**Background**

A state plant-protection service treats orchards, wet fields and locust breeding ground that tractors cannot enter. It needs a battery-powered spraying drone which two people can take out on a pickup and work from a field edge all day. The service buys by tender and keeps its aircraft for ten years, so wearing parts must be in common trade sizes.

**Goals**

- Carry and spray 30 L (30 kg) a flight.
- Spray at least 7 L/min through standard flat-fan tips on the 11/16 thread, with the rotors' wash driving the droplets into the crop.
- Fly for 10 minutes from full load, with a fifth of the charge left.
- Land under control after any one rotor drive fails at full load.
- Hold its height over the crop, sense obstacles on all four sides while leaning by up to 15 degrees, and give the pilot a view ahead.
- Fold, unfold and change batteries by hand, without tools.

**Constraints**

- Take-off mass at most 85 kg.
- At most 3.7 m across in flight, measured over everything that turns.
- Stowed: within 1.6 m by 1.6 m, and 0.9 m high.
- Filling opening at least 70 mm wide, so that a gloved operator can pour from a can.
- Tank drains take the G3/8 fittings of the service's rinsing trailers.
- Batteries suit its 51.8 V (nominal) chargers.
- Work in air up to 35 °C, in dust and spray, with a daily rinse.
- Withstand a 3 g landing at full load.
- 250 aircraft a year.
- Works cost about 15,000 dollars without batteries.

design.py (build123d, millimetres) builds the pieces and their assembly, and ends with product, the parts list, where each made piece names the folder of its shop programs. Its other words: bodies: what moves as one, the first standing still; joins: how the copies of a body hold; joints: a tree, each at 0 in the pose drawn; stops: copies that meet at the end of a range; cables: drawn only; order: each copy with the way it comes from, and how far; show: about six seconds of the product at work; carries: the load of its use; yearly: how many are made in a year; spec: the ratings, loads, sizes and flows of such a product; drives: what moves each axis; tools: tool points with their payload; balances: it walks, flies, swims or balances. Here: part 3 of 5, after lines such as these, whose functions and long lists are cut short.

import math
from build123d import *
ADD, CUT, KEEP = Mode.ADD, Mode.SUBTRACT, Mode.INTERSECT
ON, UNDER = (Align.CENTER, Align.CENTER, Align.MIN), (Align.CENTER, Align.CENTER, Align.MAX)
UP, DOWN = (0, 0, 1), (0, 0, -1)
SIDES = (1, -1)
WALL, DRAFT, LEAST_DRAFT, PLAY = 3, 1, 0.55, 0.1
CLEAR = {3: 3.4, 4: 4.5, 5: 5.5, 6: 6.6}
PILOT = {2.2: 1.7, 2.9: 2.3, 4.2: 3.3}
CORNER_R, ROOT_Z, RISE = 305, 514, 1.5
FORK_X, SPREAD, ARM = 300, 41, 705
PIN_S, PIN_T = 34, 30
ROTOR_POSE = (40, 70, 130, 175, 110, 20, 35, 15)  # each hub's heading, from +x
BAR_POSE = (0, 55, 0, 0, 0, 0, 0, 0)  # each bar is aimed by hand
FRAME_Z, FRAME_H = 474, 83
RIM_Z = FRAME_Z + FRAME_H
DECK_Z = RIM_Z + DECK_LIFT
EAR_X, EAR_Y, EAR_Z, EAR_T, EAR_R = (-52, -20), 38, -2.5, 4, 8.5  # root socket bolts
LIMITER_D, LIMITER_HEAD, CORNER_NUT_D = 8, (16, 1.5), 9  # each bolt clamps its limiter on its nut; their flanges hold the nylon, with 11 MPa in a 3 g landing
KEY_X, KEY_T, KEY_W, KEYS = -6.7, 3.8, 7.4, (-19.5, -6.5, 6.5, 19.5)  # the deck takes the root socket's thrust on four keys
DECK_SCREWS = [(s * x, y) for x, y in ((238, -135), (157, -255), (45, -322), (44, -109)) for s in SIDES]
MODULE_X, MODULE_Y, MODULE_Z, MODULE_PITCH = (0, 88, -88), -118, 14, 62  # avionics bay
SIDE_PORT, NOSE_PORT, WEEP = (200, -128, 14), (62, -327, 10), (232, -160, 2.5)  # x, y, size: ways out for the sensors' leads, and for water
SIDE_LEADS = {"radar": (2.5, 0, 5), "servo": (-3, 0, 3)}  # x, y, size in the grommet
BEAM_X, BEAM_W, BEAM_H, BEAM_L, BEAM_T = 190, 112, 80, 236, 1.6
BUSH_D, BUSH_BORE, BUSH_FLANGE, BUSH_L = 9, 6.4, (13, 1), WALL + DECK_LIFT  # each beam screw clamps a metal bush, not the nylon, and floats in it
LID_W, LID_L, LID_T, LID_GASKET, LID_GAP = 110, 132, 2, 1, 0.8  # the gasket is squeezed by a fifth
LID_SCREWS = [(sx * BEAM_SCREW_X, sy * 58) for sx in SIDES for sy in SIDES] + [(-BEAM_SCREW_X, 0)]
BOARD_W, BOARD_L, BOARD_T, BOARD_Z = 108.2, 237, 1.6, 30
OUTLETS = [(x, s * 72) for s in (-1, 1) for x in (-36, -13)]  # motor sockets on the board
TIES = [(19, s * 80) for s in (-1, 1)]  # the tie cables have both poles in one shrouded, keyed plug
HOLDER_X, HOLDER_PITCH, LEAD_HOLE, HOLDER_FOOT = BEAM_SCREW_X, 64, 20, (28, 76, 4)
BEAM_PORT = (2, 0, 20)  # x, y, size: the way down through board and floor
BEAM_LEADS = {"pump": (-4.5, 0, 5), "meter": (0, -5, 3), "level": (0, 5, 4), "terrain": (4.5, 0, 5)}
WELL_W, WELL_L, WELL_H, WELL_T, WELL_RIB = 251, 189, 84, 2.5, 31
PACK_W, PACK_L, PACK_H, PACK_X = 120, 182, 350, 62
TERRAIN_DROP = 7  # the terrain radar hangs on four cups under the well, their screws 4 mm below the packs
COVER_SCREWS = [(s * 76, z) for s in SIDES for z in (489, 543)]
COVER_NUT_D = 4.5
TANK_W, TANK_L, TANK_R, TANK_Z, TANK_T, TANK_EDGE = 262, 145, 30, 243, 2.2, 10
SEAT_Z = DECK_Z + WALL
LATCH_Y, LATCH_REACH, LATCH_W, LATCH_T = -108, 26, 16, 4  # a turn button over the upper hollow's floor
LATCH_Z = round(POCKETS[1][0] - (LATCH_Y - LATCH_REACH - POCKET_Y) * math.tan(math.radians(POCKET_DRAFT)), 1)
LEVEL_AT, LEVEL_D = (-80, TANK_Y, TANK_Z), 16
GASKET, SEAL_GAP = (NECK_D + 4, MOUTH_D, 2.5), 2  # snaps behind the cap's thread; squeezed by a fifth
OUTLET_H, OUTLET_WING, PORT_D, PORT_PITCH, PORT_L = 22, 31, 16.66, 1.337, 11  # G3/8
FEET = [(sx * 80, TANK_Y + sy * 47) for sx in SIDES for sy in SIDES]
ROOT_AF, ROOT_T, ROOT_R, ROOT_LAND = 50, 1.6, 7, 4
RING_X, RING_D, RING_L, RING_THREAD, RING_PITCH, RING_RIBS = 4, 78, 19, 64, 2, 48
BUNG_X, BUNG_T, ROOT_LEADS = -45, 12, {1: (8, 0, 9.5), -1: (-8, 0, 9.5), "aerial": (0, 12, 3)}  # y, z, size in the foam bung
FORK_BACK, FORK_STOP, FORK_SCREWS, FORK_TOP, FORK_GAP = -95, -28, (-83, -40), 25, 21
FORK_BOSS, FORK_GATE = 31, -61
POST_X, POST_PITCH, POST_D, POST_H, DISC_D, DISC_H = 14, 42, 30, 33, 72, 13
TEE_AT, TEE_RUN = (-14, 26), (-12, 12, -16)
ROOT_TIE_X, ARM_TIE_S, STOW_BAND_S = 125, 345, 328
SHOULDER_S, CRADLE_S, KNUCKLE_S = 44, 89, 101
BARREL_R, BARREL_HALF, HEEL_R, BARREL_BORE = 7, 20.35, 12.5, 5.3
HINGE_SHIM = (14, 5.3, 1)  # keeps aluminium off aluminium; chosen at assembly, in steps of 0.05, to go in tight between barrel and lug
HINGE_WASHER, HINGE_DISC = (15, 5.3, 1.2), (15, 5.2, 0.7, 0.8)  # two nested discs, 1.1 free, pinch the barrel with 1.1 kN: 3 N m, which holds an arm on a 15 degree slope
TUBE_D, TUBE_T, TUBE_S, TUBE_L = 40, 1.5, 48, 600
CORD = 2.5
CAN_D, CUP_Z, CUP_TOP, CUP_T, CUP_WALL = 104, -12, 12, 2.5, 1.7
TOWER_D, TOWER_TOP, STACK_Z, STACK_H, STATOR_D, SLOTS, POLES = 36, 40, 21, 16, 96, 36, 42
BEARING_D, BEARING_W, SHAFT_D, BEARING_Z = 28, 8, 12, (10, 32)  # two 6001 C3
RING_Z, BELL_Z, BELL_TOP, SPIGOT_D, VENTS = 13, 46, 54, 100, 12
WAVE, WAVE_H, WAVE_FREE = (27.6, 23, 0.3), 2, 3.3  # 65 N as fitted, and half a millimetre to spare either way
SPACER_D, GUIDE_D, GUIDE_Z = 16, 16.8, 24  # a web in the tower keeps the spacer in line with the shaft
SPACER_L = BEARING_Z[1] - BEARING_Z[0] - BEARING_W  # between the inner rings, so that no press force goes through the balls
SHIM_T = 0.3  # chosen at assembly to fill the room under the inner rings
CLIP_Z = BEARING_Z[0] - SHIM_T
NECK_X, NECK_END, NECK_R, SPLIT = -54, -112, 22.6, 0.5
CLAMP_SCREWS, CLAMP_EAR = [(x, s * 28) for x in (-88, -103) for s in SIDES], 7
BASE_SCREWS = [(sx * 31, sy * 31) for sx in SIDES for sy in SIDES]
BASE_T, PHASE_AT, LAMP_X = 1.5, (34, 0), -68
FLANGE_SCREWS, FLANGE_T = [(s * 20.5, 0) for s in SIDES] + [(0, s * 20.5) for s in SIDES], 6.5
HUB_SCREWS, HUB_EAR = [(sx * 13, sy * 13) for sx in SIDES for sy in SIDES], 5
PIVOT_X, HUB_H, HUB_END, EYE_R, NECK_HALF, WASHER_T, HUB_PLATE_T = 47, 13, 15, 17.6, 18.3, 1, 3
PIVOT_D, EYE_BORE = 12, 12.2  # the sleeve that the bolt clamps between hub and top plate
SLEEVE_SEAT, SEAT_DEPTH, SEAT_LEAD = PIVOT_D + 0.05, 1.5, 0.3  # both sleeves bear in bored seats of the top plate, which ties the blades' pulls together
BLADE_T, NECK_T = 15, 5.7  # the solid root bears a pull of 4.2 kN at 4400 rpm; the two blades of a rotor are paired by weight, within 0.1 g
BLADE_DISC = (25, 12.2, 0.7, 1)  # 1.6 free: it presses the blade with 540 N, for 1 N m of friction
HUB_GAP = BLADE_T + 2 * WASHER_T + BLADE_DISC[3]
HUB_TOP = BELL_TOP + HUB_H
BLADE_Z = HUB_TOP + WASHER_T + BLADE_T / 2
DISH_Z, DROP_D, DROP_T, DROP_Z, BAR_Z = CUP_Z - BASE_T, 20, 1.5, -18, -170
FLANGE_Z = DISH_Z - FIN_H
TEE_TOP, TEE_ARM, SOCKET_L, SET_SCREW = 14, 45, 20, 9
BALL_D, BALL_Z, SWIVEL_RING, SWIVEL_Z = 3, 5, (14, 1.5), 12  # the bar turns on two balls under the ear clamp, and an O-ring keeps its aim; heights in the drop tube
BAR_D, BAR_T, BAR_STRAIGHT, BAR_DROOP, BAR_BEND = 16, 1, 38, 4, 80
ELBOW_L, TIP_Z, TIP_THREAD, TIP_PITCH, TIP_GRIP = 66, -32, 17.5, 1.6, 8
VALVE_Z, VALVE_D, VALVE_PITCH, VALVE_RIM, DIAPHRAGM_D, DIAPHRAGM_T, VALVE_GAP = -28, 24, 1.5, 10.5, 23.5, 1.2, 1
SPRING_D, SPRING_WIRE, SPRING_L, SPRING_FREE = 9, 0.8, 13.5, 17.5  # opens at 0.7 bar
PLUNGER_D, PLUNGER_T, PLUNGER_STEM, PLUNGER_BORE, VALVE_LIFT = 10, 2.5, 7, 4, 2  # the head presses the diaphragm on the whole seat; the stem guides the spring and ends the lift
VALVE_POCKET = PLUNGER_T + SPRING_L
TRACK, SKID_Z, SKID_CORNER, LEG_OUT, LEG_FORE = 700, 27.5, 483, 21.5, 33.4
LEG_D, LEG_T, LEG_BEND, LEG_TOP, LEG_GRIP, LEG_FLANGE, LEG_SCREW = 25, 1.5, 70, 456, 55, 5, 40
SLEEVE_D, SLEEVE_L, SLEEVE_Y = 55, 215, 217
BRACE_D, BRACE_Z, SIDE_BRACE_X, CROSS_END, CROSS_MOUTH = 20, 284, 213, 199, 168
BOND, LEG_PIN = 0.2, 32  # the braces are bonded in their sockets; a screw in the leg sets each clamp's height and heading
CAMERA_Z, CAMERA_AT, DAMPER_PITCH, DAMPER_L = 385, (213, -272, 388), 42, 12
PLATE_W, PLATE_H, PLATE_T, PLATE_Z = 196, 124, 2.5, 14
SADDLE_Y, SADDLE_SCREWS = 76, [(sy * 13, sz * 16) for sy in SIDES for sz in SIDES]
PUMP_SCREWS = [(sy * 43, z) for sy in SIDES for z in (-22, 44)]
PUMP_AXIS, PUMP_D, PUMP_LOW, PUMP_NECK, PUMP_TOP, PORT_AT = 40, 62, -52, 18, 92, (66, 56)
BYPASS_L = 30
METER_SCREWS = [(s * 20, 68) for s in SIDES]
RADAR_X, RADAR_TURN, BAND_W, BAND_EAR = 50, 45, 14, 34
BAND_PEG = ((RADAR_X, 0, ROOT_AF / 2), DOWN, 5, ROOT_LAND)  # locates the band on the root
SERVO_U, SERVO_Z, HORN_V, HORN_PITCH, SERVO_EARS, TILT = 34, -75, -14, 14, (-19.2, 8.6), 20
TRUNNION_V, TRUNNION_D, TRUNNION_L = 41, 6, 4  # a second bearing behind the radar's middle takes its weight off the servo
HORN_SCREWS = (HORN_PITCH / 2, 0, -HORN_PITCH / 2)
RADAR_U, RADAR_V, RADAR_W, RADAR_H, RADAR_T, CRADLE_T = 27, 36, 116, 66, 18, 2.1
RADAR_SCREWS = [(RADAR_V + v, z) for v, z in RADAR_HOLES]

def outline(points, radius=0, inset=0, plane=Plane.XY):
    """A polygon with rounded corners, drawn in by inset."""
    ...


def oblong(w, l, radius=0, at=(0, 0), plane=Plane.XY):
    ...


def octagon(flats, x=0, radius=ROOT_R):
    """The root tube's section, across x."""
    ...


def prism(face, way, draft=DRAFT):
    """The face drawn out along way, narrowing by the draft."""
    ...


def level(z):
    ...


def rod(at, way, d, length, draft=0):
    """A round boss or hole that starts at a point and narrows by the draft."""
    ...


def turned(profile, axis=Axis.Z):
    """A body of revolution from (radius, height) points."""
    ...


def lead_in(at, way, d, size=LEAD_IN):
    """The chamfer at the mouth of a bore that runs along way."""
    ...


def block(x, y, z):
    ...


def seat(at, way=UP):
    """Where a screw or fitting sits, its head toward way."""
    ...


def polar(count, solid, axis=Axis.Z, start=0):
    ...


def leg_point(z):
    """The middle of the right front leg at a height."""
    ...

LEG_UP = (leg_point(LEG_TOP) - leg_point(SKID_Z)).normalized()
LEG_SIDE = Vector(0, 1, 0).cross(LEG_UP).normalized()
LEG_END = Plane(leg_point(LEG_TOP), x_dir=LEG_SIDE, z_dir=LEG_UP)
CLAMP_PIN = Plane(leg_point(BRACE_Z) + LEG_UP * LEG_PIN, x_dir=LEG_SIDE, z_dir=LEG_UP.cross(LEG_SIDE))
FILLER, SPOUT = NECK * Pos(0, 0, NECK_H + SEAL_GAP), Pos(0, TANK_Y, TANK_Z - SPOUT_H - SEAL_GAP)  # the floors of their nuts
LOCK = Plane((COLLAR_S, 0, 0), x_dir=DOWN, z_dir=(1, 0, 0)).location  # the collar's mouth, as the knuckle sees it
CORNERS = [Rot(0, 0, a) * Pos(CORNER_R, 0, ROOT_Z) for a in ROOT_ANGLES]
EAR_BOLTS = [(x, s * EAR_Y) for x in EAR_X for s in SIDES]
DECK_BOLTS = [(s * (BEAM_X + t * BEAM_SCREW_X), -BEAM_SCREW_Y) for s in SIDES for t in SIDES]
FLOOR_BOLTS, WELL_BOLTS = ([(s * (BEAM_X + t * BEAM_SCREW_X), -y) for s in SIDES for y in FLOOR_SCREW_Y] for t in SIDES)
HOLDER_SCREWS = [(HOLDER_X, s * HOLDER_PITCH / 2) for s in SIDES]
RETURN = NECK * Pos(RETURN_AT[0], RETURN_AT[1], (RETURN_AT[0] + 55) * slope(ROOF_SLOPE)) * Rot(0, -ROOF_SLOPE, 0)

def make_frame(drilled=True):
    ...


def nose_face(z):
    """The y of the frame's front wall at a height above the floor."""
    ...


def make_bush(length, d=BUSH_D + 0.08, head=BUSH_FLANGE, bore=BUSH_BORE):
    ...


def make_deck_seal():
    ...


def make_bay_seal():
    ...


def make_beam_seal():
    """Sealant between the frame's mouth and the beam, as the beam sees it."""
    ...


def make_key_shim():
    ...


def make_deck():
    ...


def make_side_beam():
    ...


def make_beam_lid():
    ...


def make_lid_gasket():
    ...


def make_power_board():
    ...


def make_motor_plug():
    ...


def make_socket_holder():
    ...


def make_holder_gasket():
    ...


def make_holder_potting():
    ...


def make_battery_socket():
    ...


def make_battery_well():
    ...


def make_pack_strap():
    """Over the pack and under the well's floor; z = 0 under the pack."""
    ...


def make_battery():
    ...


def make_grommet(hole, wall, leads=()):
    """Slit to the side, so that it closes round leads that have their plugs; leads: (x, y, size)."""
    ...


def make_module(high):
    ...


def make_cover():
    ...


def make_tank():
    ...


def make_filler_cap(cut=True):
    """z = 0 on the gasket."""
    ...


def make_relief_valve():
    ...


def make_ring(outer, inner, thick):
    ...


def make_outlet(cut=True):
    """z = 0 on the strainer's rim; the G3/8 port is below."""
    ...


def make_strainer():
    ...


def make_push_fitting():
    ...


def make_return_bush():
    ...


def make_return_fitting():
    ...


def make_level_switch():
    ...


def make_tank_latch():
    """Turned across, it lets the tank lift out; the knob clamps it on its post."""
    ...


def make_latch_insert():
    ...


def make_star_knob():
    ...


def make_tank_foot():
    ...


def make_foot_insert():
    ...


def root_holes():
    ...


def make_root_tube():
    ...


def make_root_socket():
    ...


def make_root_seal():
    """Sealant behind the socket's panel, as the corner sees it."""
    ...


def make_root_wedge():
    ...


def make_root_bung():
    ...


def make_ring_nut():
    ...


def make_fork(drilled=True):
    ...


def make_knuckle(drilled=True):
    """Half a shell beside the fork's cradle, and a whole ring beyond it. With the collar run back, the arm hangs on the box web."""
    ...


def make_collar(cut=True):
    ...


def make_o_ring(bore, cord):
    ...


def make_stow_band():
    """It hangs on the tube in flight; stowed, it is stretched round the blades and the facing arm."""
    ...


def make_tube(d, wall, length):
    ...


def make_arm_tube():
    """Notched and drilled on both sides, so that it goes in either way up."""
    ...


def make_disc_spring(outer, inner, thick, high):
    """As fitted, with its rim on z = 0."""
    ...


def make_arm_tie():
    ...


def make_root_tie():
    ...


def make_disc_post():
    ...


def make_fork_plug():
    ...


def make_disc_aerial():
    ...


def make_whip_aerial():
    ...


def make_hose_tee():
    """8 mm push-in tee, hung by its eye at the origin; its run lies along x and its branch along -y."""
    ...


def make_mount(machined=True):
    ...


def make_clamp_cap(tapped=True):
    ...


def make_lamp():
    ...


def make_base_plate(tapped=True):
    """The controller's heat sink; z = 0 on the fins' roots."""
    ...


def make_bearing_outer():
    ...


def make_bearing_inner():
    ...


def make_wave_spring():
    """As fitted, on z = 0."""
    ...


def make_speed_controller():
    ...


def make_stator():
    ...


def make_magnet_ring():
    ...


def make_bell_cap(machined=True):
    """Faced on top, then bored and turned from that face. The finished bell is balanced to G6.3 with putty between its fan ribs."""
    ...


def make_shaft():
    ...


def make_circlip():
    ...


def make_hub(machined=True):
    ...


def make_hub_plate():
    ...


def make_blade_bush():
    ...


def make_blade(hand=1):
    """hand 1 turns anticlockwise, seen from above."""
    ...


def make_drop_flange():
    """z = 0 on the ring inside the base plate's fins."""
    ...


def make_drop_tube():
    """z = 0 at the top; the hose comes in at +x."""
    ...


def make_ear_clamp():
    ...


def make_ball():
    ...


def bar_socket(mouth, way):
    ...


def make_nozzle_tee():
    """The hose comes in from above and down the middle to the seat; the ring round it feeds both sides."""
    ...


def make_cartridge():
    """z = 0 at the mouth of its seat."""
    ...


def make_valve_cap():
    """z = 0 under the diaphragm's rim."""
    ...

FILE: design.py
def make_valve_plunger():
    """z = 0 under the diaphragm."""
    stem = SPRING_L - VALVE_LIFT
    with BuildPart() as plunger:
        add(rod((0, 0, -PLUNGER_T), UP, PLUNGER_D, PLUNGER_T, DRAFT))
        fillet(plunger.edges().group_by(Axis.Z)[-1], 0.4)
        add(rod((0, 0, -PLUNGER_T), DOWN, PLUNGER_STEM, stem, LEAST_DRAFT))
        add(rod((0, 0, -PLUNGER_T - stem), UP, PLUNGER_BORE, stem, LEAST_DRAFT), mode=CUT)
    return plunger.part


def make_diaphragm():
    with BuildPart() as disc:
        Cylinder(DIAPHRAGM_D / 2, DIAPHRAGM_T, align=ON)
    return disc.part


def bar_end():
    """Where the bar tube ends, from where it starts."""
    turn = Pos(BAR_STRAIGHT, 0, -BAR_BEND) * Rot(0, BAR_DROOP, 0) * Pos(0, 0, BAR_BEND)
    return turn * Pos(BAR_STRAIGHT, 0, 0)


def make_bar_tube():
    with BuildPart() as tube:
        with BuildLine() as path:
            first = Line((0, 0, 0), (BAR_STRAIGHT, 0, 0))
            bend = TangentArc(first @ 1, (bar_end() * Pos(-BAR_STRAIGHT, 0, 0)).position, tangent=(1, 0, 0))
            Line(bend @ 1, bar_end().position)
        with BuildSketch(Plane.YZ):
            Circle(BAR_D / 2)
            Circle(BAR_D / 2 - BAR_T, mode=CUT)
        sweep(path=path.wire())
    return tube.part


def make_elbow():
    r = TIP_THREAD / 2
    with BuildPart() as elbow:
        add(turned([(0, -ELBOW_L), (10.3, -ELBOW_L), (10.3, -42), (8.5, -39), (7.5, 0), (0, 0)], Axis.X))
        add(turned([(0, 8.5), (5, 8.2), (8, 5), (8, -15), (10.5, -16), (10.5, -19), (r, -19.5), (r, TIP_Z + 1), (r - 1, TIP_Z), (0, TIP_Z)]))
        add([rod((SET_SCREW - ELBOW_L, s * 8, 0), (0, s, 0), 7, 5.6, 2) for s in SIDES])
        add([bar_socket(-ELBOW_L, 1), rod((-ELBOW_L, 0, 0), (1, 0, 0), 12, ELBOW_L - 2, 1.6), rod((0, 0, TIP_Z), UP, 11, 5 - TIP_Z, 0.7)], mode=CUT)
        add([rod((SET_SCREW - ELBOW_L, s * 14, 0), (0, -s, 0), PILOT[2.9], 8) for s in SIDES], mode=CUT)
    return elbow.part


def make_nozzle_cap():
    """z = 0 on the end of the elbow; gasket and tip's rim lie under it."""
    r = TIP_THREAD / 2
    with BuildPart() as cap:
        add(turned([(6.1, -4), (r, -4), (r, TIP_GRIP), (r + 0.4, TIP_GRIP), (r + 0.4, 11), (11, 11), (14.5, 7), (14.5, -7), (10, -12), (6.1, -12)]))
        for s in SIDES:
            extrude(outline([(s * 12, 6), (s * 21, 3), (s * 21, -8), (s * 12, -8)], 1.5, plane=Plane.XZ), 2, both=True)
        add(polar(2, block((-2, 2), (13, 16.5), (-7, 5))))
    return cap.part


def make_nozzle_tip():
    with BuildPart() as tip:
        add(turned([(4, -2), (8.5, -2), (8.5, -4), (6, -4), (6, -15), (4.5, -17), (0.6, -17), (0.6, -14.5), (4, -12)]))
        extrude(outline([(-1.2, -17.1), (1.2, -17.1), (0, -15)], plane=Plane.YZ), 7, both=True, mode=CUT)
    return tip.part


def make_reducer():
    with BuildPart() as reducer:  # push-in, 8 to 6 mm hose
        add(turned([(4.1, 19), (7, 19), (7, 17), (5.5, 17), (5.5, 16), (7, 16), (7, 4), (5.5, 2), (5.5, -2), (6.2, -4), (6.2, -16), (4.5, -16), (4.5, -17), (6, -17), (6, -19), (3.1, -19), (3.1, 0), (4.1, 0)]))
    return reducer.part


# ---------------------------------------------------------------- landing gear

def make_leg_frame():
    top, corner = leg_point(LEG_TOP), leg_point(SKID_Z)
    back = lambda p: Vector(p.X, -p.Y, p.Z)
    with BuildPart() as leg:
        with BuildLine() as path:
            FilletPolyline(top, corner, back(corner), back(top), radius=LEG_BEND)
        with BuildSketch(LEG_END):
            Circle(LEG_D / 2)
            Circle(LEG_D / 2 - LEG_T, mode=CUT)
        sweep(path=path.wire())
        add([rod(at, way, d, LEG_T + 1) for at, way, d in leg_holes()], mode=CUT)
    return leg.part


def leg_holes():
    """(at, way, size): for the sockets' screws and the brace clamps'."""
    holes = ((leg_point(LEG_TOP) - LEG_UP * LEG_SCREW, LEG_SIDE, PILOT[4.2]), (CLAMP_PIN.origin, CLAMP_PIN.z_dir, PILOT[2.9]))
    flip = lambda v, s: (v.X, s * v.Y, v.Z)
    return [(flip(at + out * LEG_D / 2, s), flip(-out, s), d) for at, out, d in holes for s in SIDES]


def leg_flange(depth=0):
    """The frame's underside, or a plane that far below it, as the leg socket sees it."""
    return Plane(LEG_END.location.inverse() * CORNERS[0] * Pos(0, 0, FRAME_Z - ROOT_Z - depth))


def leg_socket_holes(hand=1):
    flip = lambda v: (v.X, hand * v.Y, v.Z)
    bolts = [(flip(leg_flange().from_local_coords(p)), flip(-leg_flange().z_dir), CORNER_NUT_D, LEG_FLANGE) for p in EAR_BOLTS]
    return bolts + [((16.5, 0, -LEG_SCREW), (-1, 0, 0), CLEAR[4], 5)]


def leg_bore():
    return rod((0, 0, -LEG_GRIP), UP, LEG_D + 0.6, LEG_GRIP, 0.26)


def make_leg_socket(hand=1, drilled=True):
    """z runs up the leg, from the tube's end."""
    rim = [leg_flange().from_local_coords(p) for p in ((-82, -30), (-62, -48), (-8, -48), (-8, 48), (-62, 48), (-86, 22))]
    with BuildPart() as flange:
        extrude(leg_flange() * oblong(200, 200), LEG_FLANGE, dir=-leg_flange().z_dir)
        extrude(outline([(p.X, p.Y) for p in rim], 5), 100, both=True, mode=KEEP)
    with BuildPart() as socket:
        add(turned([(0, -LEG_GRIP), (15.5, -LEG_GRIP), (16.5, -30), (18.5, 0), (22.4, 70), (0, 70)]))
        for a, reach in ((55, 49), (125, 31), (172, 29), (-20, 47)):
            add(Solid.make_loft([oblong(2, 2.2, at=(14.5, 0), plane=level(8 - LEG_GRIP)).outer_wire(), oblong(reach - 14, 4, at=(reach / 2 + 7, 0), plane=level(70)).outer_wire()], True).rotate(Axis.Z, a))
        split(bisect_by=leg_flange(1), keep=Keep.BOTTOM)
        add(flange.part)
        add([leg_bore(), rod((0, 0, 50), DOWN, 35, 47, 3.5)], mode=CUT)
        if drilled:
            add([rod(Vector(at) - Vector(way), way, d, depth + 1.01) for at, way, d, depth in leg_socket_holes()], mode=CUT)
        if hand < 0:
            mirror(about=Plane.XZ, mode=Mode.REPLACE)
    return socket.part


def make_press_nut(d, hole, shank, flange):
    with BuildPart() as nut:
        add(turned([(d / 2, -1.5), (flange / 2, -1.5), (flange / 2, 0), (hole / 2 + 0.02, 0), (hole / 2 + 0.02, shank), (d / 2, shank)]))
    return nut.part


def leg_ears(z, along):
    """The screw across a slit collar on the leg: its head's seat, in the product's frame."""
    return Plane(leg_point(z) + LEG_UP * along + LEG_SIDE * 21, x_dir=LEG_SIDE, z_dir=LEG_SIDE.cross(LEG_UP)).location * Pos(0, 0, 6)


def leg_collar(z, low, high, screws):
    """A slit collar on the leg, as (solids, hollows), in the product's frame."""
    ears = [leg_ears(z, along) for along in screws]
    axis = Plane(leg_point(z), x_dir=LEG_SIDE, z_dir=LEG_UP)
    body = [axis * rod((0, 0, low), UP, LEG_D + 7, high - low)] + [e * prism(oblong(16, 11, 5, (-2.5, 0), level(-0.05)), (0, 0, -11.9), 0) for e in ears]
    return body, [axis * rod((0, 0, low - 50), UP, LEG_D + PLAY, high - low + 100), axis * lead_in((0, 0, low), UP, LEG_D),
                  axis * block((0, 30), (-0.75, 0.75), (low - 1, high + 1))] + [e * rod((0, 0, 0), DOWN, CLEAR[3], 12) for e in ears]


BRACE_Y = leg_point(BRACE_Z).Y
BRACE_EARS = (0, 26)
BRACE_SCREW = Pos(CROSS_MOUTH + 14, BRACE_Y - 17.5, BRACE_Z + 6)


def make_brace_clamp(hand=1):
    body, hollows = leg_collar(BRACE_Z, -20, 42, BRACE_EARS)
    corner = leg_point(BRACE_Z)
    gusset = Face(Wire.make_polygon([(CROSS_MOUTH + 22, BRACE_Y, BRACE_Z + 8), corner, leg_point(BRACE_Z + 26)]))
    with BuildPart() as clamp:
        add(body + [rod((CROSS_MOUTH, BRACE_Y, BRACE_Z), (1, 0, 0), BRACE_D + 6, corner.X - CROSS_MOUTH), rod((SIDE_BRACE_X, BRACE_Y - 15, BRACE_Z), (0, 1, 0), BRACE_D + 6, 40)])
        add([prism(Pos(-3 * gusset.normal_at()) * gusset, 6 * gusset.normal_at(), 0), BRACE_SCREW * prism(oblong(11, 16, 5, (0, 2.5)), (0, 0, -12), 0)])
        add(CLAMP_PIN * rod((0, 0, LEG_D / 2), UP, 8, 4 - 0.05))
        add(hollows + [rod((CROSS_MOUTH, BRACE_Y, BRACE_Z), (1, 0, 0), BRACE_D + BOND, CROSS_END - CROSS_MOUTH), rod((SIDE_BRACE_X, BRACE_Y - 20, BRACE_Z), (0, 1, 0), BRACE_D + BOND, 50)], mode=CUT)
        mouths = [((CROSS_MOUTH, BRACE_Y, BRACE_Z), (1, 0, 0)), ((SIDE_BRACE_X, BRACE_Y - 15, BRACE_Z), (0, 1, 0)), ((SIDE_BRACE_X, BRACE_Y + 25, BRACE_Z), (0, -1, 0))]
        add([lead_in(at, way, BRACE_D) for at, way in mouths] + [CLAMP_PIN * rod((0, 0, 0), UP, 3.2, LEG_D)], mode=CUT)
        add([block((CROSS_MOUTH, SIDE_BRACE_X), (BRACE_Y - 30, BRACE_Y + 30), (BRACE_Z - 0.75, BRACE_Z + 0.75)), BRACE_SCREW * rod((0, 0, 0), DOWN, CLEAR[3], 12)], mode=CUT)
        if hand < 0:
            mirror(about=Plane.XZ, mode=Mode.REPLACE)
    return clamp.part


def make_skid_sleeve():
    with BuildPart() as sleeve:
        Cylinder(SLEEVE_D / 2, SLEEVE_L)
        fillet(sleeve.edges().filter_by(GeomType.CIRCLE), 11)
        Hole(LEG_D / 2 - 0.4)
    return sleeve.part


CAMERA = Plane(CAMERA_AT, x_dir=(1, 0, 0), z_dir=(0, -1, 0)).location
DAMPERS = [(sx * DAMPER_PITCH / 2, sy * DAMPER_PITCH / 2) for sx in SIDES for sy in SIDES]


def make_camera_mount():
    body, hollows = leg_collar(CAMERA_Z, -9, 9, (0,))
    with BuildPart() as mount:
        add(body + [CAMERA * prism(oblong(60, 60, 8), (0, 0, -2.5), 0), CAMERA * block((-14, 4), (-17, -4), (-20, -1))])
        add(hollows + [CAMERA * rod((x, y, 0), DOWN, 6, 2.5) for x, y in DAMPERS], mode=CUT)
    return mount.part


def make_damper():
    with BuildPart() as damper:
        top = DAMPER_L
        add(turned([(1.5, -4), (3.8, -4), (3.8, -2.5), (3, -2.5), (3, 0), (4.5, 0), (6, 3.5), (6, top - 3.5), (4.5, top), (3, top), (3, top + 2.5), (3.8, top + 2.5), (3.8, top + 4), (1.5, top + 4)]))
    return damper.part


def make_camera_hood():
    with BuildPart() as hood:
        extrude(oblong(54, 54, 6), 2.5, dir=UP)
        add(block((-10, 10), (-12, 12), (2, 9)))
        extrude(oblong(48, 43, 6, plane=level(7)), 26, dir=UP)
        extrude(oblong(43.2, 38.2, 4, plane=level(9.5)), 26, dir=UP, mode=CUT)
        add([rod((x, y, 0), UP, 6, 2.5) for x, y in DAMPERS] + [rod((-25, 0, 20), (1, 0, 0), 3.2, 50), rod((0, -15, 20), (0, -1, 0), 7, 8)], mode=CUT)
    return hood.part


def make_camera():
    with BuildPart() as camera:
        extrude(oblong(43, 38, 4), 24, dir=UP)
        loft([oblong(43, 38, 4, plane=level(24)), oblong(20, 20, 9, plane=level(31))])
        add(polar(4, rod((19.5, 0, 24.5), UP, 16, 8, -25), start=90), mode=CUT)
        add(rod((0, 0, 30), UP, 16, 6))
        add([rod((0, 0, 36), DOWN, 9, 1.5)] + [rod((s * 21.5, 0, 10.5), (-s, 0, 0), 3, 6) for s in SIDES], mode=CUT)
    return camera.part


def make_camera_knob():
    with BuildPart() as knob:
        add(turned([(0, -8), (1.1, -8), (1.5, -7.6), (1.5, 0), (10, 0), (10, 2.5), (4, 6), (0, 6)]))
        extrude(outline([(-10, 1), (10, 1), (10, 15), (-10, 15)], 5, plane=Plane.XZ), 1.75, both=True)
    return knob.part


# ---------------------------------------------------------------- pumps: x along the brace, y up, z away from the plate

def pump_plate_face():
    with BuildSketch(mode=Mode.PRIVATE) as flat:
        with Locations((0, PLATE_Z)):
            RectangleRounded(PLATE_W, PLATE_H, 6)
        with Locations(*[(s * SADDLE_Y + u, v) for s in SIDES for u, v in SADDLE_SCREWS], *METER_SCREWS):
            Circle(CLEAR[3] / 2, mode=CUT)
        with Locations(*PUMP_SCREWS):
            Circle(CLEAR[4] / 2, mode=CUT)
        with Locations((0, 8)):  # behind the pump
            RectangleRounded(68, 76, 10, mode=CUT)
        with Locations(*[(s * 82, v) for s in SIDES for v in (-36, 36, 62)]):
            SlotOverall(14, 3.5, mode=CUT)
    return flat.face()


def make_pump_plate():
    with BuildPart() as plate:
        extrude(pump_plate_face(), PLATE_T, dir=UP)
    return plate.part


def make_brace_saddle():
    """z = 0 on the pump plate's back."""
    r = BRACE_D / 2
    with BuildPart() as clamp:
        add(rod((-17, 0, -r), (1, 0, 0), BRACE_D + 6, 34))
        split(bisect_by=level(-r), keep=Keep.BOTTOM)
        add(prism(oblong(34, BRACE_D + 6.4, plane=level(-0.5)), (0, 0, 0.5 - r), 1.2))
        add(prism(oblong(34, 50, plane=level(-0.5)), (0, 0, -30), 1.2), mode=KEEP)
        add([rod((u, v, -0.5), DOWN, 7.6, 11, 1) for u, v in SADDLE_SCREWS] + [prism(oblong(26, 38, plane=level(-0.5)), (0, 0, -2.5), 0)])
        add(saddle_groove(), mode=CUT)
        add([rod((u, v, 0), DOWN, PILOT[2.9] + 0.1, 12, 0.55) for u, v in SADDLE_SCREWS], mode=CUT)
    return clamp.part


def saddle_groove():
    r = BRACE_D / 2
    with BuildPart() as groove:
        with BuildSketch(Plane.YZ):
            with Locations((0, -r)):
                Circle(r)
            Polygon((-r, -r), (r, -r), (r + 0.2, 0), (-r - 0.2, 0), align=None)
        extrude(amount=20, both=True)
    return groove.part


def make_pump_case():
    with BuildPart() as case:
        extrude(oblong(104, 106, 6, (0, 8)), 3, dir=UP)
        add([block((-24, 24), (-40, 60), (0, PUMP_AXIS - 14)), rod((0, PUMP_LOW, PUMP_AXIS), (0, 1, 0), PUMP_D, PUMP_NECK - PUMP_LOW)])
        extrude(oblong(58, PUMP_TOP - PUMP_NECK, 6, (0, (PUMP_TOP + PUMP_NECK) / 2), level(10)), 46, dir=UP)
        add([rod((s * PUMP_D / 2, PUMP_LOW, PUMP_AXIS), (0, 1, 0), 7, PUMP_NECK - PUMP_LOW) for s in SIDES])
        add(Pos(0, 0, PUMP_AXIS) * Rot(-90, 0, 0) * turned(pump_rotor_profile(0.5)), mode=CUT)
        add([rod((0, PORT_AT[1], 22), UP, 34, 34), rod((0, PORT_AT[1], 48), (1, 0, 0), 3, 30)] + [rod((u, v, 0), UP, CLEAR[4], 3) for u, v in PUMP_SCREWS], mode=CUT)
        add(pump_head())
    return case.part


def pump_rotor_profile(gap=0):
    low, high, r = PUMP_LOW + 4 - gap, PUMP_TOP - 6 + gap, 4 + gap / 25
    return [(0, low), (r, low), (r, -38 - gap), (16 + gap, -38 - gap), (16 + gap, 6 + gap), (r, 6 + gap), (r, high), (0, high)]


def make_pump_rotor():
    with BuildPart() as rotor:
        add([turned(pump_rotor_profile()), rod((2, 0, PORT_AT[1] - 5), UP, 20, 10)])
    return rotor.part


def pump_head():
    """Diaphragm, chamber and both check valves; the ports take the fittings' 12 mm stems."""
    z, y = PORT_AT
    with BuildPart() as head:
        extrude(oblong(58, 58, 6, (0, y), level(56)), 20, dir=UP)
        extrude(oblong(42, 22, 10, (0, y), level(76)), 5, dir=UP)
        add([rod((-52, y, z), (1, 0, 0), 18, 104)] + [rod((sx * 23, y + sy * 23, 76), UP, 6, 2) for sx in SIDES for sy in SIDES])
        add([rod((0, y, 58), UP, 34, 14), rod((-52, y, z), (1, 0, 0), 12.2, 104)], mode=CUT)
    return head.part


def make_pump_fitting(outlets):
    """A push-in elbow or branch whose stem stands in the pump's port at z = 0; outlets: (height, way, hose)."""
    top = max(z for z, _, _ in outlets)
    with BuildPart() as fitting:
        add([rod((0, 0, -14), UP, 12.2, 16), rod((0, 0, 0), UP, 18, top + 9)] + [rod((0, 0, z), way, hose + 7, 25) for z, way, hose in outlets])
        add([rod((0, 0, -14), UP, 9, top + 18)] + [rod((0, 0, z), way, hose + 0.2, 25) for z, way, hose in outlets], mode=CUT)
    return fitting.part


def make_bypass_valve():
    """Its stem stands in the manifold's port at z = 0; the return hose goes in at the top."""
    with BuildPart() as valve:
        add(turned([(2.5, -14), (4.12, -14), (4.12, 0), (7.5, 0), (7.5, BYPASS_L), (4.1, BYPASS_L), (4.1, 16), (2.5, 16)]))
        add([rod((6, 0, 9), (1, 0, 0), 9, 8), rod((14, 0, 9), (1, 0, 0), 12, 4)])
    return valve.part


def make_flow_meter():
    """On the plate's back; the hose runs along x."""
    y = METER_SCREWS[0][1]
    with BuildPart() as meter:
        extrude(oblong(50, 14, 4, (0, y)), 9, dir=DOWN)
        add([rod((0, y, 0), DOWN, 32, 30), rod((-30, y + 8, -20), (1, 0, 0), 16, 60)])
        add([rod((-30, y + 8, -20), (1, 0, 0), 12.2, 60)] + [rod((u, v, 0), DOWN, 3, 8) for u, v in METER_SCREWS], mode=CUT)
    return meter.part


# ---------------------------------------------------------------- radars

def band(side):
    """Half of the clamp round the root tube."""
    with BuildPart() as half:
        extrude(octagon(ROOT_AF + 7, 0, ROOT_R + 3.5), BAND_W / 2, both=True)
        add(prism(oblong(BAND_W, 2 * BAND_EAR + 10, 5), (0, 0, side * 5), 0))
        split(bisect_by=Plane((0, 0, side * 0.2), z_dir=(0, 0, side)))
        extrude(octagon(ROOT_AF), BAND_W, both=True, mode=CUT)
        add([rod((0, s * BAND_EAR, -6), UP, CLEAR[3], 12) for s in SIDES], mode=CUT)
    return half.part


def make_radar_strap():
    with BuildPart() as strap:
        add([band(1), rod((0, 0, ROOT_AF / 2 + 1), DOWN, BAND_PEG[2] - 0.4, ROOT_LAND)])
    return strap.part


SERVO = Rot(0, 0, RADAR_TURN) * Pos(SERVO_U, 0, SERVO_Z)


def make_radar_hanger():
    top = -ROOT_AF / 2 - 2
    with BuildPart() as hanger:
        add([band(-1), rod((0, 0, top), DOWN, 24, 14)])
        with Locations(SERVO):
            add([block((-SERVO_U - 11, -SERVO_U + 11), (-10, 10), (-11, top - 13 - SERVO_Z)), prism(outline([(-SERVO_U, 2), (13, 2), (13, 10), (-SERVO_U, 10)], 2, plane=level(-11)), (0, 0, 22), 0)])
            add([block((-16.9, 6.3), (0, 12), (-6.3, 6.3)), block((-SERVO_U - 8.5, -SERVO_U + 8.5), (-7.5, 11), (-8.5, top - 16 - SERVO_Z))], mode=CUT)
            bridge = [(6 - SERVO_U, 4), (13 - SERVO_U, 4), (13 - SERVO_U, TRUNNION_V - 7), (5, TRUNNION_V - 7), (5, TRUNNION_V), (6 - SERVO_U, TRUNNION_V)]  # to the trunnion
            add(prism(outline(bridge, 2, plane=level(-11)), (0, 0, 15), 0))
            add([rod((u, 2, 0), (0, 1, 0), PILOT[2.2], 8) for u in SERVO_EARS] + [rod((0, TRUNNION_V, 0), (0, -1, 0), PILOT[2.9], 7)], mode=CUT)
    return hanger.part


def make_servo_case():
    with BuildPart() as case:
        add([block((-16.7, 6.1), (-4.8, 17.9), (-6.1, 6.1)), block((-21.5, 10.9), (-0.5, 2), (-6.1, 6.1)), rod((0, 0, 0), (0, -1, 0), 11.6, 8.8)])
        add([rod((0, -8.8, 0), (0, 1, 0), 4.86, 8)] + [rod((u, -1, 0), (0, 1, 0), 2.3, 4) for u in SERVO_EARS], mode=CUT)
    return case.part


def make_servo_horn():
    with BuildPart() as horn:
        add([rod((0, -0.8, 0), (0, -1, 0), 4.8, 10), rod((0, -9, 0), (0, -1, 0), 7.2, 2)])
        extrude(oblong(7.6, HORN_PITCH + 6, 3, plane=Plane.XZ.offset(-HORN_V)), 3.5, dir=(0, 1, 0))
        add([rod((0, HORN_V, z), (0, 1, 0), PILOT[2.2], 4.5) for z in HORN_SCREWS], mode=CUT)
    return horn.part


def make_radar_cradle():
    with BuildPart() as cradle:
        extrude(oblong(RADAR_W, RADAR_H - 6, 5, (RADAR_V, 0), Plane.YZ.offset(RADAR_U)), CRADLE_T, dir=(-1, 0, 0))
        extrude(oblong(RADAR_W - 34, RADAR_H - 26, 8, (RADAR_V + 4, 0), Plane.YZ.offset(RADAR_U)), CRADLE_T, dir=(-1, 0, 0), mode=CUT)
        extrude(outline([(-11, -11), (10, -11), (RADAR_U - 1, -20), (RADAR_U - 1, 20), (10, 11), (-11, 11)], plane=Plane.XZ.offset(-HORN_V)), 3, dir=(0, -1, 0))
        fillet(cradle.edges().filter_by(Axis.Y).group_by(Axis.X)[0], 9)
        cheek = Plane.XZ.offset(-TRUNNION_V - 0.5)
        extrude(outline([(-6, -5), (RADAR_U, -24), (RADAR_U, 24), (-6, 5)], plane=cheek), TRUNNION_L - 1, dir=(0, 1, 0))
        add(rod((0, TRUNNION_V, 0), (0, 1, 0), TRUNNION_D + 0.25, TRUNNION_L), mode=CUT)
        add([rod((0, HORN_V, z), (0, -1, 0), 2.4, 3) for z in HORN_SCREWS], mode=CUT)
        add([rod((RADAR_U, v, z), (-1, 0, 0), CLEAR[3], CRADLE_T) for v, z in RADAR_SCREWS], mode=CUT)
    return cradle.part


def make_radar():
    with BuildPart() as radar:
        extrude(oblong(RADAR_W, RADAR_H, 6, (RADAR_V, 0), Plane.YZ.offset(RADAR_U)), 7, dir=(1, 0, 0))
        extrude(oblong(RADAR_W - 26, RADAR_H - 2, 6, (RADAR_V, 0), Plane.YZ.offset(RADAR_U)), RADAR_T, dir=(1, 0, 0))
        fillet(radar.edges().group_by(Axis.X)[-1], 2)
        extrude(oblong(20, 36, 6, (RADAR_V + RADAR_W / 2 - 14, 0), Plane.YZ.offset(RADAR_U + RADAR_T)), 0.8, dir=(-1, 0, 0), mode=CUT)
        add(rod((RADAR_U + 9, RADAR_V, 0), (0, 1, 0), 10, RADAR_W / 2 + 2))
        add([rod((RADAR_U, v, z), (1, 0, 0), 3, 7) for v, z in RADAR_SCREWS], mode=CUT)
    return radar.part


# ---------------------------------------------------------------- standard parts

def make_cap_screw(d, length):
    head, key = {3: (5.5, 2.5), 4: (7, 3), 5: (8.5, 4), 6: (10, 5)}[d]
    with BuildPart() as screw:
        add(turned([(0, -length), (0.38 * d, -length), (d / 2, 0.12 * d - length), (d / 2, 0), (head / 2, 0), (head / 2, 0.9 * d), (0.45 * head, d), (0, d)]))
        with BuildSketch(level(d)):
            RegularPolygon(key / 2, 6, major_radius=False)
        extrude(amount=-0.55 * d, mode=CUT)
    return screw.part


def make_tapping_screw(d, length):
    head, high = 1.9 * d, 0.83 * d
    with BuildPart() as screw:
        add(turned([(0, -length), (0.1 * d, -length), (d / 2, 0.8 * d - length), (d / 2, 0), (head / 2, 0), (head / 2, 0.58 * high), (0.33 * head, high), (0, high)]))
        add([block((-0.5 * d, 0.5 * d), (-0.1 * d, 0.1 * d), (0.45 * high, high)).rotate(Axis.Z, a) for a in (0, 90)], mode=CUT)
    return screw.part


def make_lock_nut(d):
    flats, high, full = {3: (5.5, 2.4, 4), 4: (7, 3.2, 5), 5: (8, 4.7, 6.2)}[d]
    with BuildPart() as nut:
        with BuildSketch():
            RegularPolygon(flats / 2, 6, major_radius=False)
        extrude(amount=high)
        Cylinder(0.45 * flats, full, align=ON)
        Hole(d / 2)
    return nut.part


# ---------------------------------------------------------------- places

def across(place):
    """The same place on the other side of y = 0."""
    flip = lambda v: (v.X, -v.Y, v.Z)
    return Plane(flip(place.position), x_dir=flip(place.x_axis.direction), z_dir=flip(place.z_axis.direction)).location


def each(frames, places):
    return [frame * place for frame in frames for place in places]


def seats(points, z, way=UP):
    return [seat((x, y, z), way) for x, y in points]


def heading(place):
    return math.degrees(math.atan2(place.x_axis.direction.Y, place.x_axis.direction.X))


HALVES, FLIP = [Rot(0, 0, 0), Rot(0, 0, 180)], Rot(180, 0, 0)
BEAMS = each(HALVES, [Pos(BEAM_X, 0, FRAME_Z + WALL)])
LIDS = each(BEAMS, [Pos(0, 0, BEAM_H + LID_GAP)])
HOLDERS = each(LIDS, [Pos(HOLDER_X, 0, LID_T + LID_GAP)])
PLUGS, TIE_PLUGS = (each(BEAMS, [Pos(x, y, BOARD_Z + BOARD_T) * Rot(0, 0, 180 * (y < 0)) for x, y in points]) for points in (OUTLETS, TIES))
BUSHES = each(HALVES, seats(DECK_BOLTS, SEAT_Z) + seats(FLOOR_BOLTS, FRAME_Z + WALL - BUSH_L, DOWN))
WELL_BUSHES = each(HALVES, seats(WELL_BOLTS, FRAME_Z - WALL, DOWN))
PACKS, LATCHES = each(HALVES, [Pos(PACK_X, 0, FRAME_Z - WELL_H)]), each(HALVES, [Pos(0, LATCH_Y, LATCH_Z)])
TERRAIN = Plane((0, 0, FRAME_Z - WELL_H - WELL_T - TERRAIN_DROP), x_dir=DOWN, z_dir=(1, 0, 0)).location * Pos(-RADAR_U, -RADAR_V, 0)
MODULES = each(HALVES, [Pos(x, MODULE_Y, FRAME_Z + MODULE_Z) for x in MODULE_X])
MODULE_H = (24, 18, 16, 14, 18, 16)
SPOUTS = each(HALVES, [SPOUT])
ROOTS = each(CORNERS, [Rot(0, -RISE, 0)])
LIMITERS, LIMITER_L = each(CORNERS, seats(EAR_BOLTS, EAR_Z + EAR_T)), ROOT_Z + EAR_Z + EAR_T - FRAME_Z
FORKS = each(ROOTS, [Pos(FORK_X, 0, 0)])
HANDS = SIDES * 4
ARMS = each(FORKS, [Rot(0, 0, s * SPREAD) for s in SIDES])
KNUCKLES = [a * Rot(90 - 90 * s, 0, 0) for a, s in zip(ARMS, HANDS)]
HINGES = [a * Pos(PIN_S, s * PIN_T, 0) for a, s in zip(ARMS, HANDS)]
HINGE_STACKS = each(HINGES, [seat((0, 0, -FORK_TOP - HINGE_WASHER[2]), DOWN)])
MOTORS = each(ARMS, [Pos(ARM, 0, 0)])
HUB_TURN = [(pose - heading(m)) % 180 for pose, m in zip(ROTOR_POSE, MOTORS)]
ROTORS = [m * Rot(0, 0, turn) for m, turn in zip(MOTORS, HUB_TURN)]
PIVOTS = each(ROTORS, [half * Pos(PIVOT_X, 0, BLADE_Z) for half in HALVES])
BARS = [m * Pos(0, 0, BAR_Z) * Rot(0, 0, pose - heading(m)) for pose, m in zip(BAR_POSE, MOTORS)]
BAR_TUBES = each(BARS, [half * Pos(TEE_ARM - SOCKET_L, 0, 0) for half in HALVES])
ELBOWS = each(BAR_TUBES, [bar_end() * Pos(ELBOW_L - SOCKET_L, 0, 0)])
TIPS = each(ELBOWS, [Pos(0, 0, TIP_Z)])
REDUCER = Pos(-46, 0, -56) * Rot(0, -52, 0)
HOSE_TEES = [f * Pos(TEE_AT[0], s * TEE_AT[1], -FORK_TOP) * Rot(0, 0, 90 - 90 * s) for f, s in zip(FORKS, (-1, 1, -1, 1))]
BANDS = each(ROOTS, [Pos(RADAR_X, 0, 0)])
SERVOS = each(BANDS, [SERVO])
LEG_ENDS = [half * end for end in (LEG_END.location, across(LEG_END.location)) for half in HALVES]
CLAMP_PINS = [half * pin * Pos(0, 0, LEG_D / 2 + 4) for pin in (CLAMP_PIN.location, across(CLAMP_PIN.location)) for half in HALVES]
CLAMP_BOLTS = [leg_ears(BRACE_Z, along) for along in BRACE_EARS] + [BRACE_SCREW]
CLAMP_BOLTS = each(HALVES, CLAMP_BOLTS) + each(HALVES, [across(p) for p in CLAMP_BOLTS]) + [leg_ears(CAMERA_Z, 0) * Pos(0, 0, -12) * FLIP]
PLATES = each(HALVES, [Plane((SIDE_BRACE_X + BRACE_D / 2, 0, BRACE_Z), x_dir=(0, 1, 0), z_dir=(1, 0, 0)).location])
PUMPS = each(PLATES, [Pos(0, 0, PLATE_T)])
PUMP_SHAFTS = each(PUMPS, [Pos(0, 0, PUMP_AXIS) * Rot(-90, 0, 0)])
INLETS, BRANCHES = (each(PUMPS, [Pos(s * 52, PORT_AT[1], PORT_AT[0]) * Rot(0, s * 90, 0)]) for s in (-1, 1))
INLET_PORTS, BRANCH_PORTS = [(12, (0, 1, 0), 12)], [(10, (0, 1, 0), 8), (27, (0, 1, 0), 8), (44, (0, 1, 0), 8)]
BYPASSES = each(BRANCHES, [Plane((0, 25, BRANCH_PORTS[2][0]), x_dir=UP, z_dir=(0, 1, 0)).location])
HOOD_AT = CAMERA * Pos(0, 0, DAMPER_L)
POST_SCREWS = [(POST_X, s * POST_PITCH / 2) for s in SIDES]

if __name__ == "__main__":
    def placed(piece, places):
        return [Compound.cast(piece.wrapped.Moved(place.wrapped)) for place in places]

    assembly = Compound(children=[
        *placed(make_frame(), each(HALVES, [Pos(0, 0, FRAME_Z)])),  # Frame
        *placed(make_deck(), each(HALVES, [Pos(0, 0, DECK_Z)])),  # Deck
        *placed(make_tapping_screw(4.2, 16), each(HALVES, seats(DECK_SCREWS, SEAT_Z))),  # Deck screw
        *placed(make_key_shim(), each(CORNERS, [Pos(0, y, 0) for y in KEYS])),  # Key shim
        *placed(make_deck_seal(), each(HALVES, [Pos(0, 0, RIM_Z)])),  # Deck seal
        *placed(make_bay_seal(), each(HALVES, [Pos(0, 0, RIM_Z)])),  # Bay seal
        *placed(make_grommet(SIDE_PORT[2], WALL, SIDE_LEADS.values()), each(HALVES, [Pos(s * SIDE_PORT[0], SIDE_PORT[1], FRAME_Z) * Rot(0, 0, 90 - 90 * s) for s in SIDES])),  # Large grommet
        *placed(make_grommet(NOSE_PORT[2], WALL, [(0, 0, 5)]), [Pos(*NOSE_PORT[:2], FRAME_Z)]),  # Small grommet
        *placed(make_grommet(NOSE_PORT[2], WALL), [HALVES[1] * Pos(*NOSE_PORT[:2], FRAME_Z)]),  # Blind grommet
        *placed(make_side_beam(), BEAMS),  # Side beam
        *placed(make_grommet(BEAM_PORT[2], BEAM_T, BEAM_LEADS.values()), [BEAMS[0] * Pos(*BEAM_PORT[:2])]),  # Beam grommet
        *placed(make_grommet(BEAM_PORT[2], BEAM_T, list(BEAM_LEADS.values())[:3]), [BEAMS[1] * Pos(*BEAM_PORT[:2])]),  # Three-lead grommet
        *placed(make_beam_seal(), each(HALVES, [Pos(s * BEAM_X, 0, FRAME_Z + WALL) for s in SIDES])),  # Beam seal

        *placed(make_bush(BUSH_L), BUSHES),  # Beam bush
        *placed(make_cap_screw(5, 10), each(BUSHES, [Pos(0, 0, BUSH_FLANGE[1])])),  # Beam screw
        *placed(make_battery_well(), [Pos(0, 0, FRAME_Z)]),  # Battery well
        *placed(make_bush(2 * WALL), WELL_BUSHES),  # Well bush
        *placed(make_cap_screw(5, 12), each(WELL_BUSHES, [Pos(0, 0, BUSH_FLANGE[1])])),  # Well screw
        *placed(make_radar(), [TERRAIN]),  # Terrain radar
        *placed(make_cap_screw(3, 8), [TERRAIN * seat((RADAR_U - WELL_T, v, z), (-1, 0, 0)) for v, z in RADAR_SCREWS]),  # Terrain screw
        *placed(make_battery(), PACKS),  # Battery
        *placed(make_pack_strap(), PACKS),  # Pack strap
        *placed(make_power_board(), each(BEAMS, [Pos(0, 0, BOARD_Z)])),  # Power board
        *placed(make_motor_plug(), PLUGS),  # Motor plug
        *placed(make_motor_plug(), TIE_PLUGS),  # Tie plug
        *placed(make_lid_gasket(), each(BEAMS, [Pos(0, 0, BEAM_H)])),  # Lid gasket
        *placed(make_beam_lid(), LIDS),  # Beam lid
        *placed(make_cap_screw(4, 8), each(LIDS, seats(LID_SCREWS, LID_T))),  # Lid screw
        *placed(make_holder_gasket(), each(LIDS, [Pos(HOLDER_X, 0, LID_T)])),  # Holder gasket
        *placed(make_socket_holder(), HOLDERS),  # Socket holder
        *placed(make_holder_potting(), HOLDERS),  # Holder potting
        *placed(make_battery_socket(), HOLDERS),  # Battery socket
        *placed(make_cap_screw(4, 12), each(LIDS, seats(HOLDER_SCREWS, LID_T + LID_GAP + 4))),  # Holder screw
        *placed(make_module(MODULE_H[0]), MODULES[0:1]),  # Flight controller
        *placed(make_module(MODULE_H[1]), MODULES[1::3]),  # Power module
        *placed(make_module(MODULE_H[3]), MODULES[3:4]),  # Bus hub
        *placed(make_module(MODULE_H[5]), MODULES[5:6]),  # Positioning receiver
        *placed(make_module(MODULE_H[2]), MODULES[2:3]),  # Radio
        *placed(make_tapping_screw(2.9, 9.5), each(MODULES, [Pos(s * MODULE_PITCH / 2, 0, 2) for s in SIDES])),  # Module screw
        *placed(make_cover(), HALVES),  # Nose cover
        *placed(make_press_nut(3, COVER_NUT_D, WALL - 0.3, COVER_NUT_D + 3), each(HALVES, [seat((x, nose_face(z) + WALL + 0.05, z), (0, -1, 0)) for x, z in COVER_SCREWS])),  # Cover nut
        *placed(make_cap_screw(3, 8), each(HALVES, [seat((x, nose_face(z) - 3.1, z), (0, -1, 0)) for x, z in COVER_SCREWS])),  # Cover screw
        *placed(make_tank(), HALVES),  # Tank
        *placed(make_ring(*GASKET), each(HALVES, [FILLER * Pos(0, 0, -GASKET[2])])),  # Cap gasket
        *placed(make_filler_cap(), each(HALVES, [FILLER])),  # Filler cap
        *placed(make_relief_valve(), each(HALVES, [FILLER])),  # Relief valve
        *placed(make_strainer(), SPOUTS),  # Strainer
        *placed(make_outlet(), SPOUTS),  # Outlet
        *placed(make_push_fitting(), each(SPOUTS, [Pos(0, 0, -PORT_L) * FLIP])),  # Outlet fitting
        *placed(make_return_bush(), each(HALVES, [RETURN])),  # Return bush
        *placed(make_return_fitting(), each(HALVES, [RETURN])),  # Return fitting
        *placed(make_level_switch(), each(HALVES, [Pos(LEVEL_AT)])),  # Level switch
        *placed(make_latch_insert(), LATCHES),  # Latch insert
        *placed(make_tank_latch(), LATCHES),  # Tank latch
        *placed(make_star_knob(), each(LATCHES, [Pos(0, 0, LATCH_T)])),  # Latch knob
        *placed(make_foot_insert(), each(HALVES, seats(FEET, TANK_Z))),  # Foot insert
        *placed(make_tank_foot(), each(HALVES, seats(FEET, TANK_Z))),  # Tank foot
        *placed(make_cap_screw(5, 12), each(HALVES, seats(FEET, TANK_Z - 4, DOWN))),  # Foot screw
        *placed(make_root_socket(), ROOTS),  # Root socket
        *placed(make_root_seal(), CORNERS),  # Root seal
        *placed(make_root_wedge(), ROOTS),  # Root wedge
        *placed(make_bush(LIMITER_L, LIMITER_D, LIMITER_HEAD, CLEAR[5]), LIMITERS),  # Corner limiter
        *placed(make_cap_screw(5, 50), each(LIMITERS, [Pos(0, 0, LIMITER_HEAD[1])])),  # Corner bolt
        *placed(make_press_nut(5, CORNER_NUT_D, LEG_FLANGE, LIMITER_HEAD[0]), each(CORNERS, seats(EAR_BOLTS, FRAME_Z - ROOT_Z - LEG_FLANGE))),  # Press nut
        *placed(make_ring_nut(), each(ROOTS, [seat((RING_X, 0, 0), (1, 0, 0))])),  # Ring nut
        *placed(make_root_tube(), ROOTS),  # Root tube
        *placed(make_root_bung(), each(FORKS, [Plane.YZ.offset(BUNG_X).location])),  # Root bung
        *placed(make_cap_screw(4, 10), each(ROOTS, [seat(Vector(at) - Vector(way) * (FORK_BOSS - ROOT_AF / 2), -Vector(way)) for at, way in root_holes()])),  # Root screw
        *placed(make_root_tie(), [r * Pos(ROOT_TIE_X, 0, 0) * Rot(90 * s, 0, 0) for r, s in zip(ROOTS, (-1, 1, -1, 1))]),  # Root tie
        *placed(make_fork(), FORKS),  # Fork
        *placed(make_hose_tee(), HOSE_TEES),  # Hose tee
        *placed(make_cap_screw(3, 8), each(HOSE_TEES, [seat((0, 0, -WALL), DOWN)])),  # Tee screw
        *placed(make_disc_post(), each(FORKS[0::2], [Pos(POST_X, 0, FORK_TOP)])),  # Disc post
        *placed(make_disc_aerial(), each(FORKS[0::2], [Pos(POST_X, 0, FORK_TOP + POST_H)])),  # Disc aerial
        *placed(make_fork_plug(), each(FORKS[1::2], [Pos(POST_X, 0, FORK_TOP)])),  # Fork plug
        *placed(make_whip_aerial(), each(FORKS[1::2], [Pos(POST_X, 0, -FORK_TOP)])),  # Whip aerial
        *placed(make_cap_screw(3, 8), each(FORKS, seats(POST_SCREWS, FORK_TOP + WALL)) + each(FORKS[1::2], seats(POST_SCREWS, -FORK_TOP - WALL, DOWN))),  # Aerial screw
        *placed(make_cap_screw(5, 60), each(HINGES, [Pos(0, 0, FORK_TOP)])),  # Hinge bolt
        *placed(make_ring(*HINGE_SHIM), each(HINGES, [seat((0, 0, s * BARREL_HALF), (0, 0, s)) for s in SIDES])),  # Hinge shim
        *placed(make_ring(*HINGE_WASHER), each(HINGE_STACKS, [FLIP])),  # Hinge washer
        *placed(make_disc_spring(*HINGE_DISC), each(HINGE_STACKS, [Pos(0, 0, z) for z in (0, HINGE_DISC[2])])),  # Hinge spring
        *placed(make_lock_nut(5), each(HINGE_STACKS, [Pos(0, 0, HINGE_DISC[2] + HINGE_DISC[3])])),  # Hinge nut
        *placed(make_knuckle(), KNUCKLES),  # Knuckle
        *placed(make_arm_tube(), ARMS),  # Arm tube
        *placed(make_o_ring(TUBE_D, CORD), each(ARMS, [seat((KNUCKLE_S + CORD / 2, 0, 0), (1, 0, 0))])),  # Collar ring
        *placed(make_collar(), each(KNUCKLES, [LOCK])),  # Collar
        *placed(make_arm_tie(), each(ARMS, [Pos(ARM_TIE_S, 0, 0)])),  # Arm tie
        *placed(make_stow_band(), each(ARMS, [Pos(STOW_BAND_S, 0, 0)])),  # Stow band
        *placed(make_mount(), MOTORS),  # Motor mount
        *placed(make_clamp_cap(), MOTORS),  # Clamp cap
        *placed(make_cap_screw(4, 14), each(MOTORS, seats(CLAMP_SCREWS, CLAMP_EAR))),  # Clamp screw
        *placed(make_lamp(), each(MOTORS[0:2], [Pos(LAMP_X, 0, -NECK_R - 0.5)])),  # Red lamp
        *placed(make_lamp(), each(MOTORS[2:6], [Pos(LAMP_X, 0, -NECK_R - 0.5)])),  # White lamp
        *placed(make_lamp(), each(MOTORS[6:8], [Pos(LAMP_X, 0, -NECK_R - 0.5)])),  # Green lamp
        *placed(make_bearing_outer(), each(MOTORS, [Pos(0, 0, z) for z in BEARING_Z])),  # Bearing outer
        *placed(make_bearing_inner(), each(MOTORS, [Pos(0, 0, z) for z in BEARING_Z])),  # Bearing inner
        *placed(make_wave_spring(), each(MOTORS, [Pos(0, 0, BEARING_Z[1] - WAVE_H)])),  # Wave spring
        *placed(make_ring(SPACER_D, 12.1, SPACER_L), each(MOTORS, [Pos(0, 0, BEARING_Z[0] + BEARING_W)])),  # Bearing spacer
        *placed(make_stator(), each(MOTORS, [Pos(0, 0, STACK_Z)])),  # Stator
        *placed(make_speed_controller(), each(MOTORS, [Pos(0, 0, CUP_Z)])),  # Speed controller
        *placed(make_base_plate(), each(MOTORS, [Pos(0, 0, DISH_Z)])),  # Base plate
        *placed(make_drop_flange(), each(MOTORS, [Pos(0, 0, FLANGE_Z)])),  # Drop flange
        *placed(make_cap_screw(3, 12), each(MOTORS, seats(FLANGE_SCREWS, FLANGE_Z - FLANGE_T, DOWN))),  # Flange screw
        *placed(make_cap_screw(3, 8), each(MOTORS, seats(BASE_SCREWS, DISH_Z, DOWN))),  # Base screw
        *placed(make_magnet_ring(), each(ROTORS, [Pos(0, 0, RING_Z)])),  # Magnet ring
        *placed(make_bell_cap(), ROTORS),  # Bell cap
        *placed(make_shaft(), ROTORS),  # Motor shaft
        *placed(make_ring(16, 12.1, SHIM_T), each(ROTORS, [Pos(0, 0, CLIP_Z)])),  # Shim
        *placed(make_circlip(), each(ROTORS, [Pos(0, 0, CLIP_Z - 1)])),  # Circlip
        *placed(make_hub(), each(ROTORS, [Pos(0, 0, BELL_TOP)])),  # Hub
        *placed(make_cap_screw(4, 16), each(ROTORS, seats(HUB_SCREWS, BELL_TOP + HUB_EAR))),  # Hub screw
        *placed(make_hub_plate(), each(ROTORS, [Pos(0, 0, HUB_TOP + HUB_GAP)])),  # Hub plate
        *placed(make_ring(BLADE_DISC[0], EYE_BORE, WASHER_T), each(PIVOTS, [Pos(0, 0, z) for z in (-BLADE_T / 2 - WASHER_T, BLADE_T / 2)])),  # Blade washer
        *placed(make_disc_spring(*BLADE_DISC), each(PIVOTS, [Pos(0, 0, BLADE_T / 2 + WASHER_T)])),  # Pivot spring
        *placed(make_cap_screw(6, 30), each(PIVOTS, [Pos(0, 0, HUB_TOP + HUB_GAP + HUB_PLATE_T - BLADE_Z)])),  # Pivot bolt
        *placed(make_ring(PIVOT_D, 6.1, HUB_GAP + SEAT_DEPTH), each(PIVOTS, [Pos(0, 0, HUB_TOP - BLADE_Z)])),  # Pivot sleeve
        *placed(make_blade_bush(), PIVOTS),  # Blade bush
        *placed(make_blade(1), PIVOTS[0:2] + PIVOTS[4:6] + PIVOTS[8:10] + PIVOTS[12:14]),  # Blade CCW
        *placed(make_blade(-1), PIVOTS[2:4] + PIVOTS[6:8] + PIVOTS[10:12] + PIVOTS[14:16]),  # Blade CW
        *placed(make_drop_tube(), each(MOTORS, [Pos(0, 0, DROP_Z) * HALVES[1]])),  # Drop tube
        *placed(make_ear_clamp(), each(MOTORS, [Pos(0, 0, BAR_Z + TEE_TOP + BALL_Z - 4.5) * Rot(0, 0, 90)])),  # Ear clamp
        *placed(make_ball(), each(MOTORS, [Pos(s * (DROP_D - BALL_D) / 2, 0, BAR_Z + TEE_TOP + BALL_Z) for s in SIDES])),  # Swivel ball
        *placed(make_o_ring(*SWIVEL_RING), each(BARS, [Pos(0, 0, TEE_TOP + SWIVEL_Z)])),  # Swivel ring
        *placed(make_reducer(), each(MOTORS, [REDUCER])),  # Hose reducer
        *placed(make_nozzle_tee(), BARS),  # Nozzle tee
        *placed(make_cartridge(), each(BARS, [Pos(0, 0, TEE_TOP + 18)])),  # Hose cartridge
        *placed(make_diaphragm(), each(BARS, [Pos(0, 0, VALVE_Z - VALVE_GAP)])),  # Diaphragm
        *placed(make_valve_plunger(), each(BARS, [Pos(0, 0, VALVE_Z - VALVE_GAP)])),  # Valve plunger
        *placed(make_tube(SPRING_D, SPRING_WIRE, SPRING_L), each(BARS, [Pos(0, 0, VALVE_Z - VALVE_GAP - VALVE_POCKET)])),  # Valve spring
        *placed(make_valve_cap(), each(BARS, [Pos(0, 0, VALVE_Z - VALVE_GAP)])),  # Valve cap
        *placed(make_bar_tube(), BAR_TUBES),  # Bar tube
        *placed(make_elbow(), ELBOWS),  # Elbow
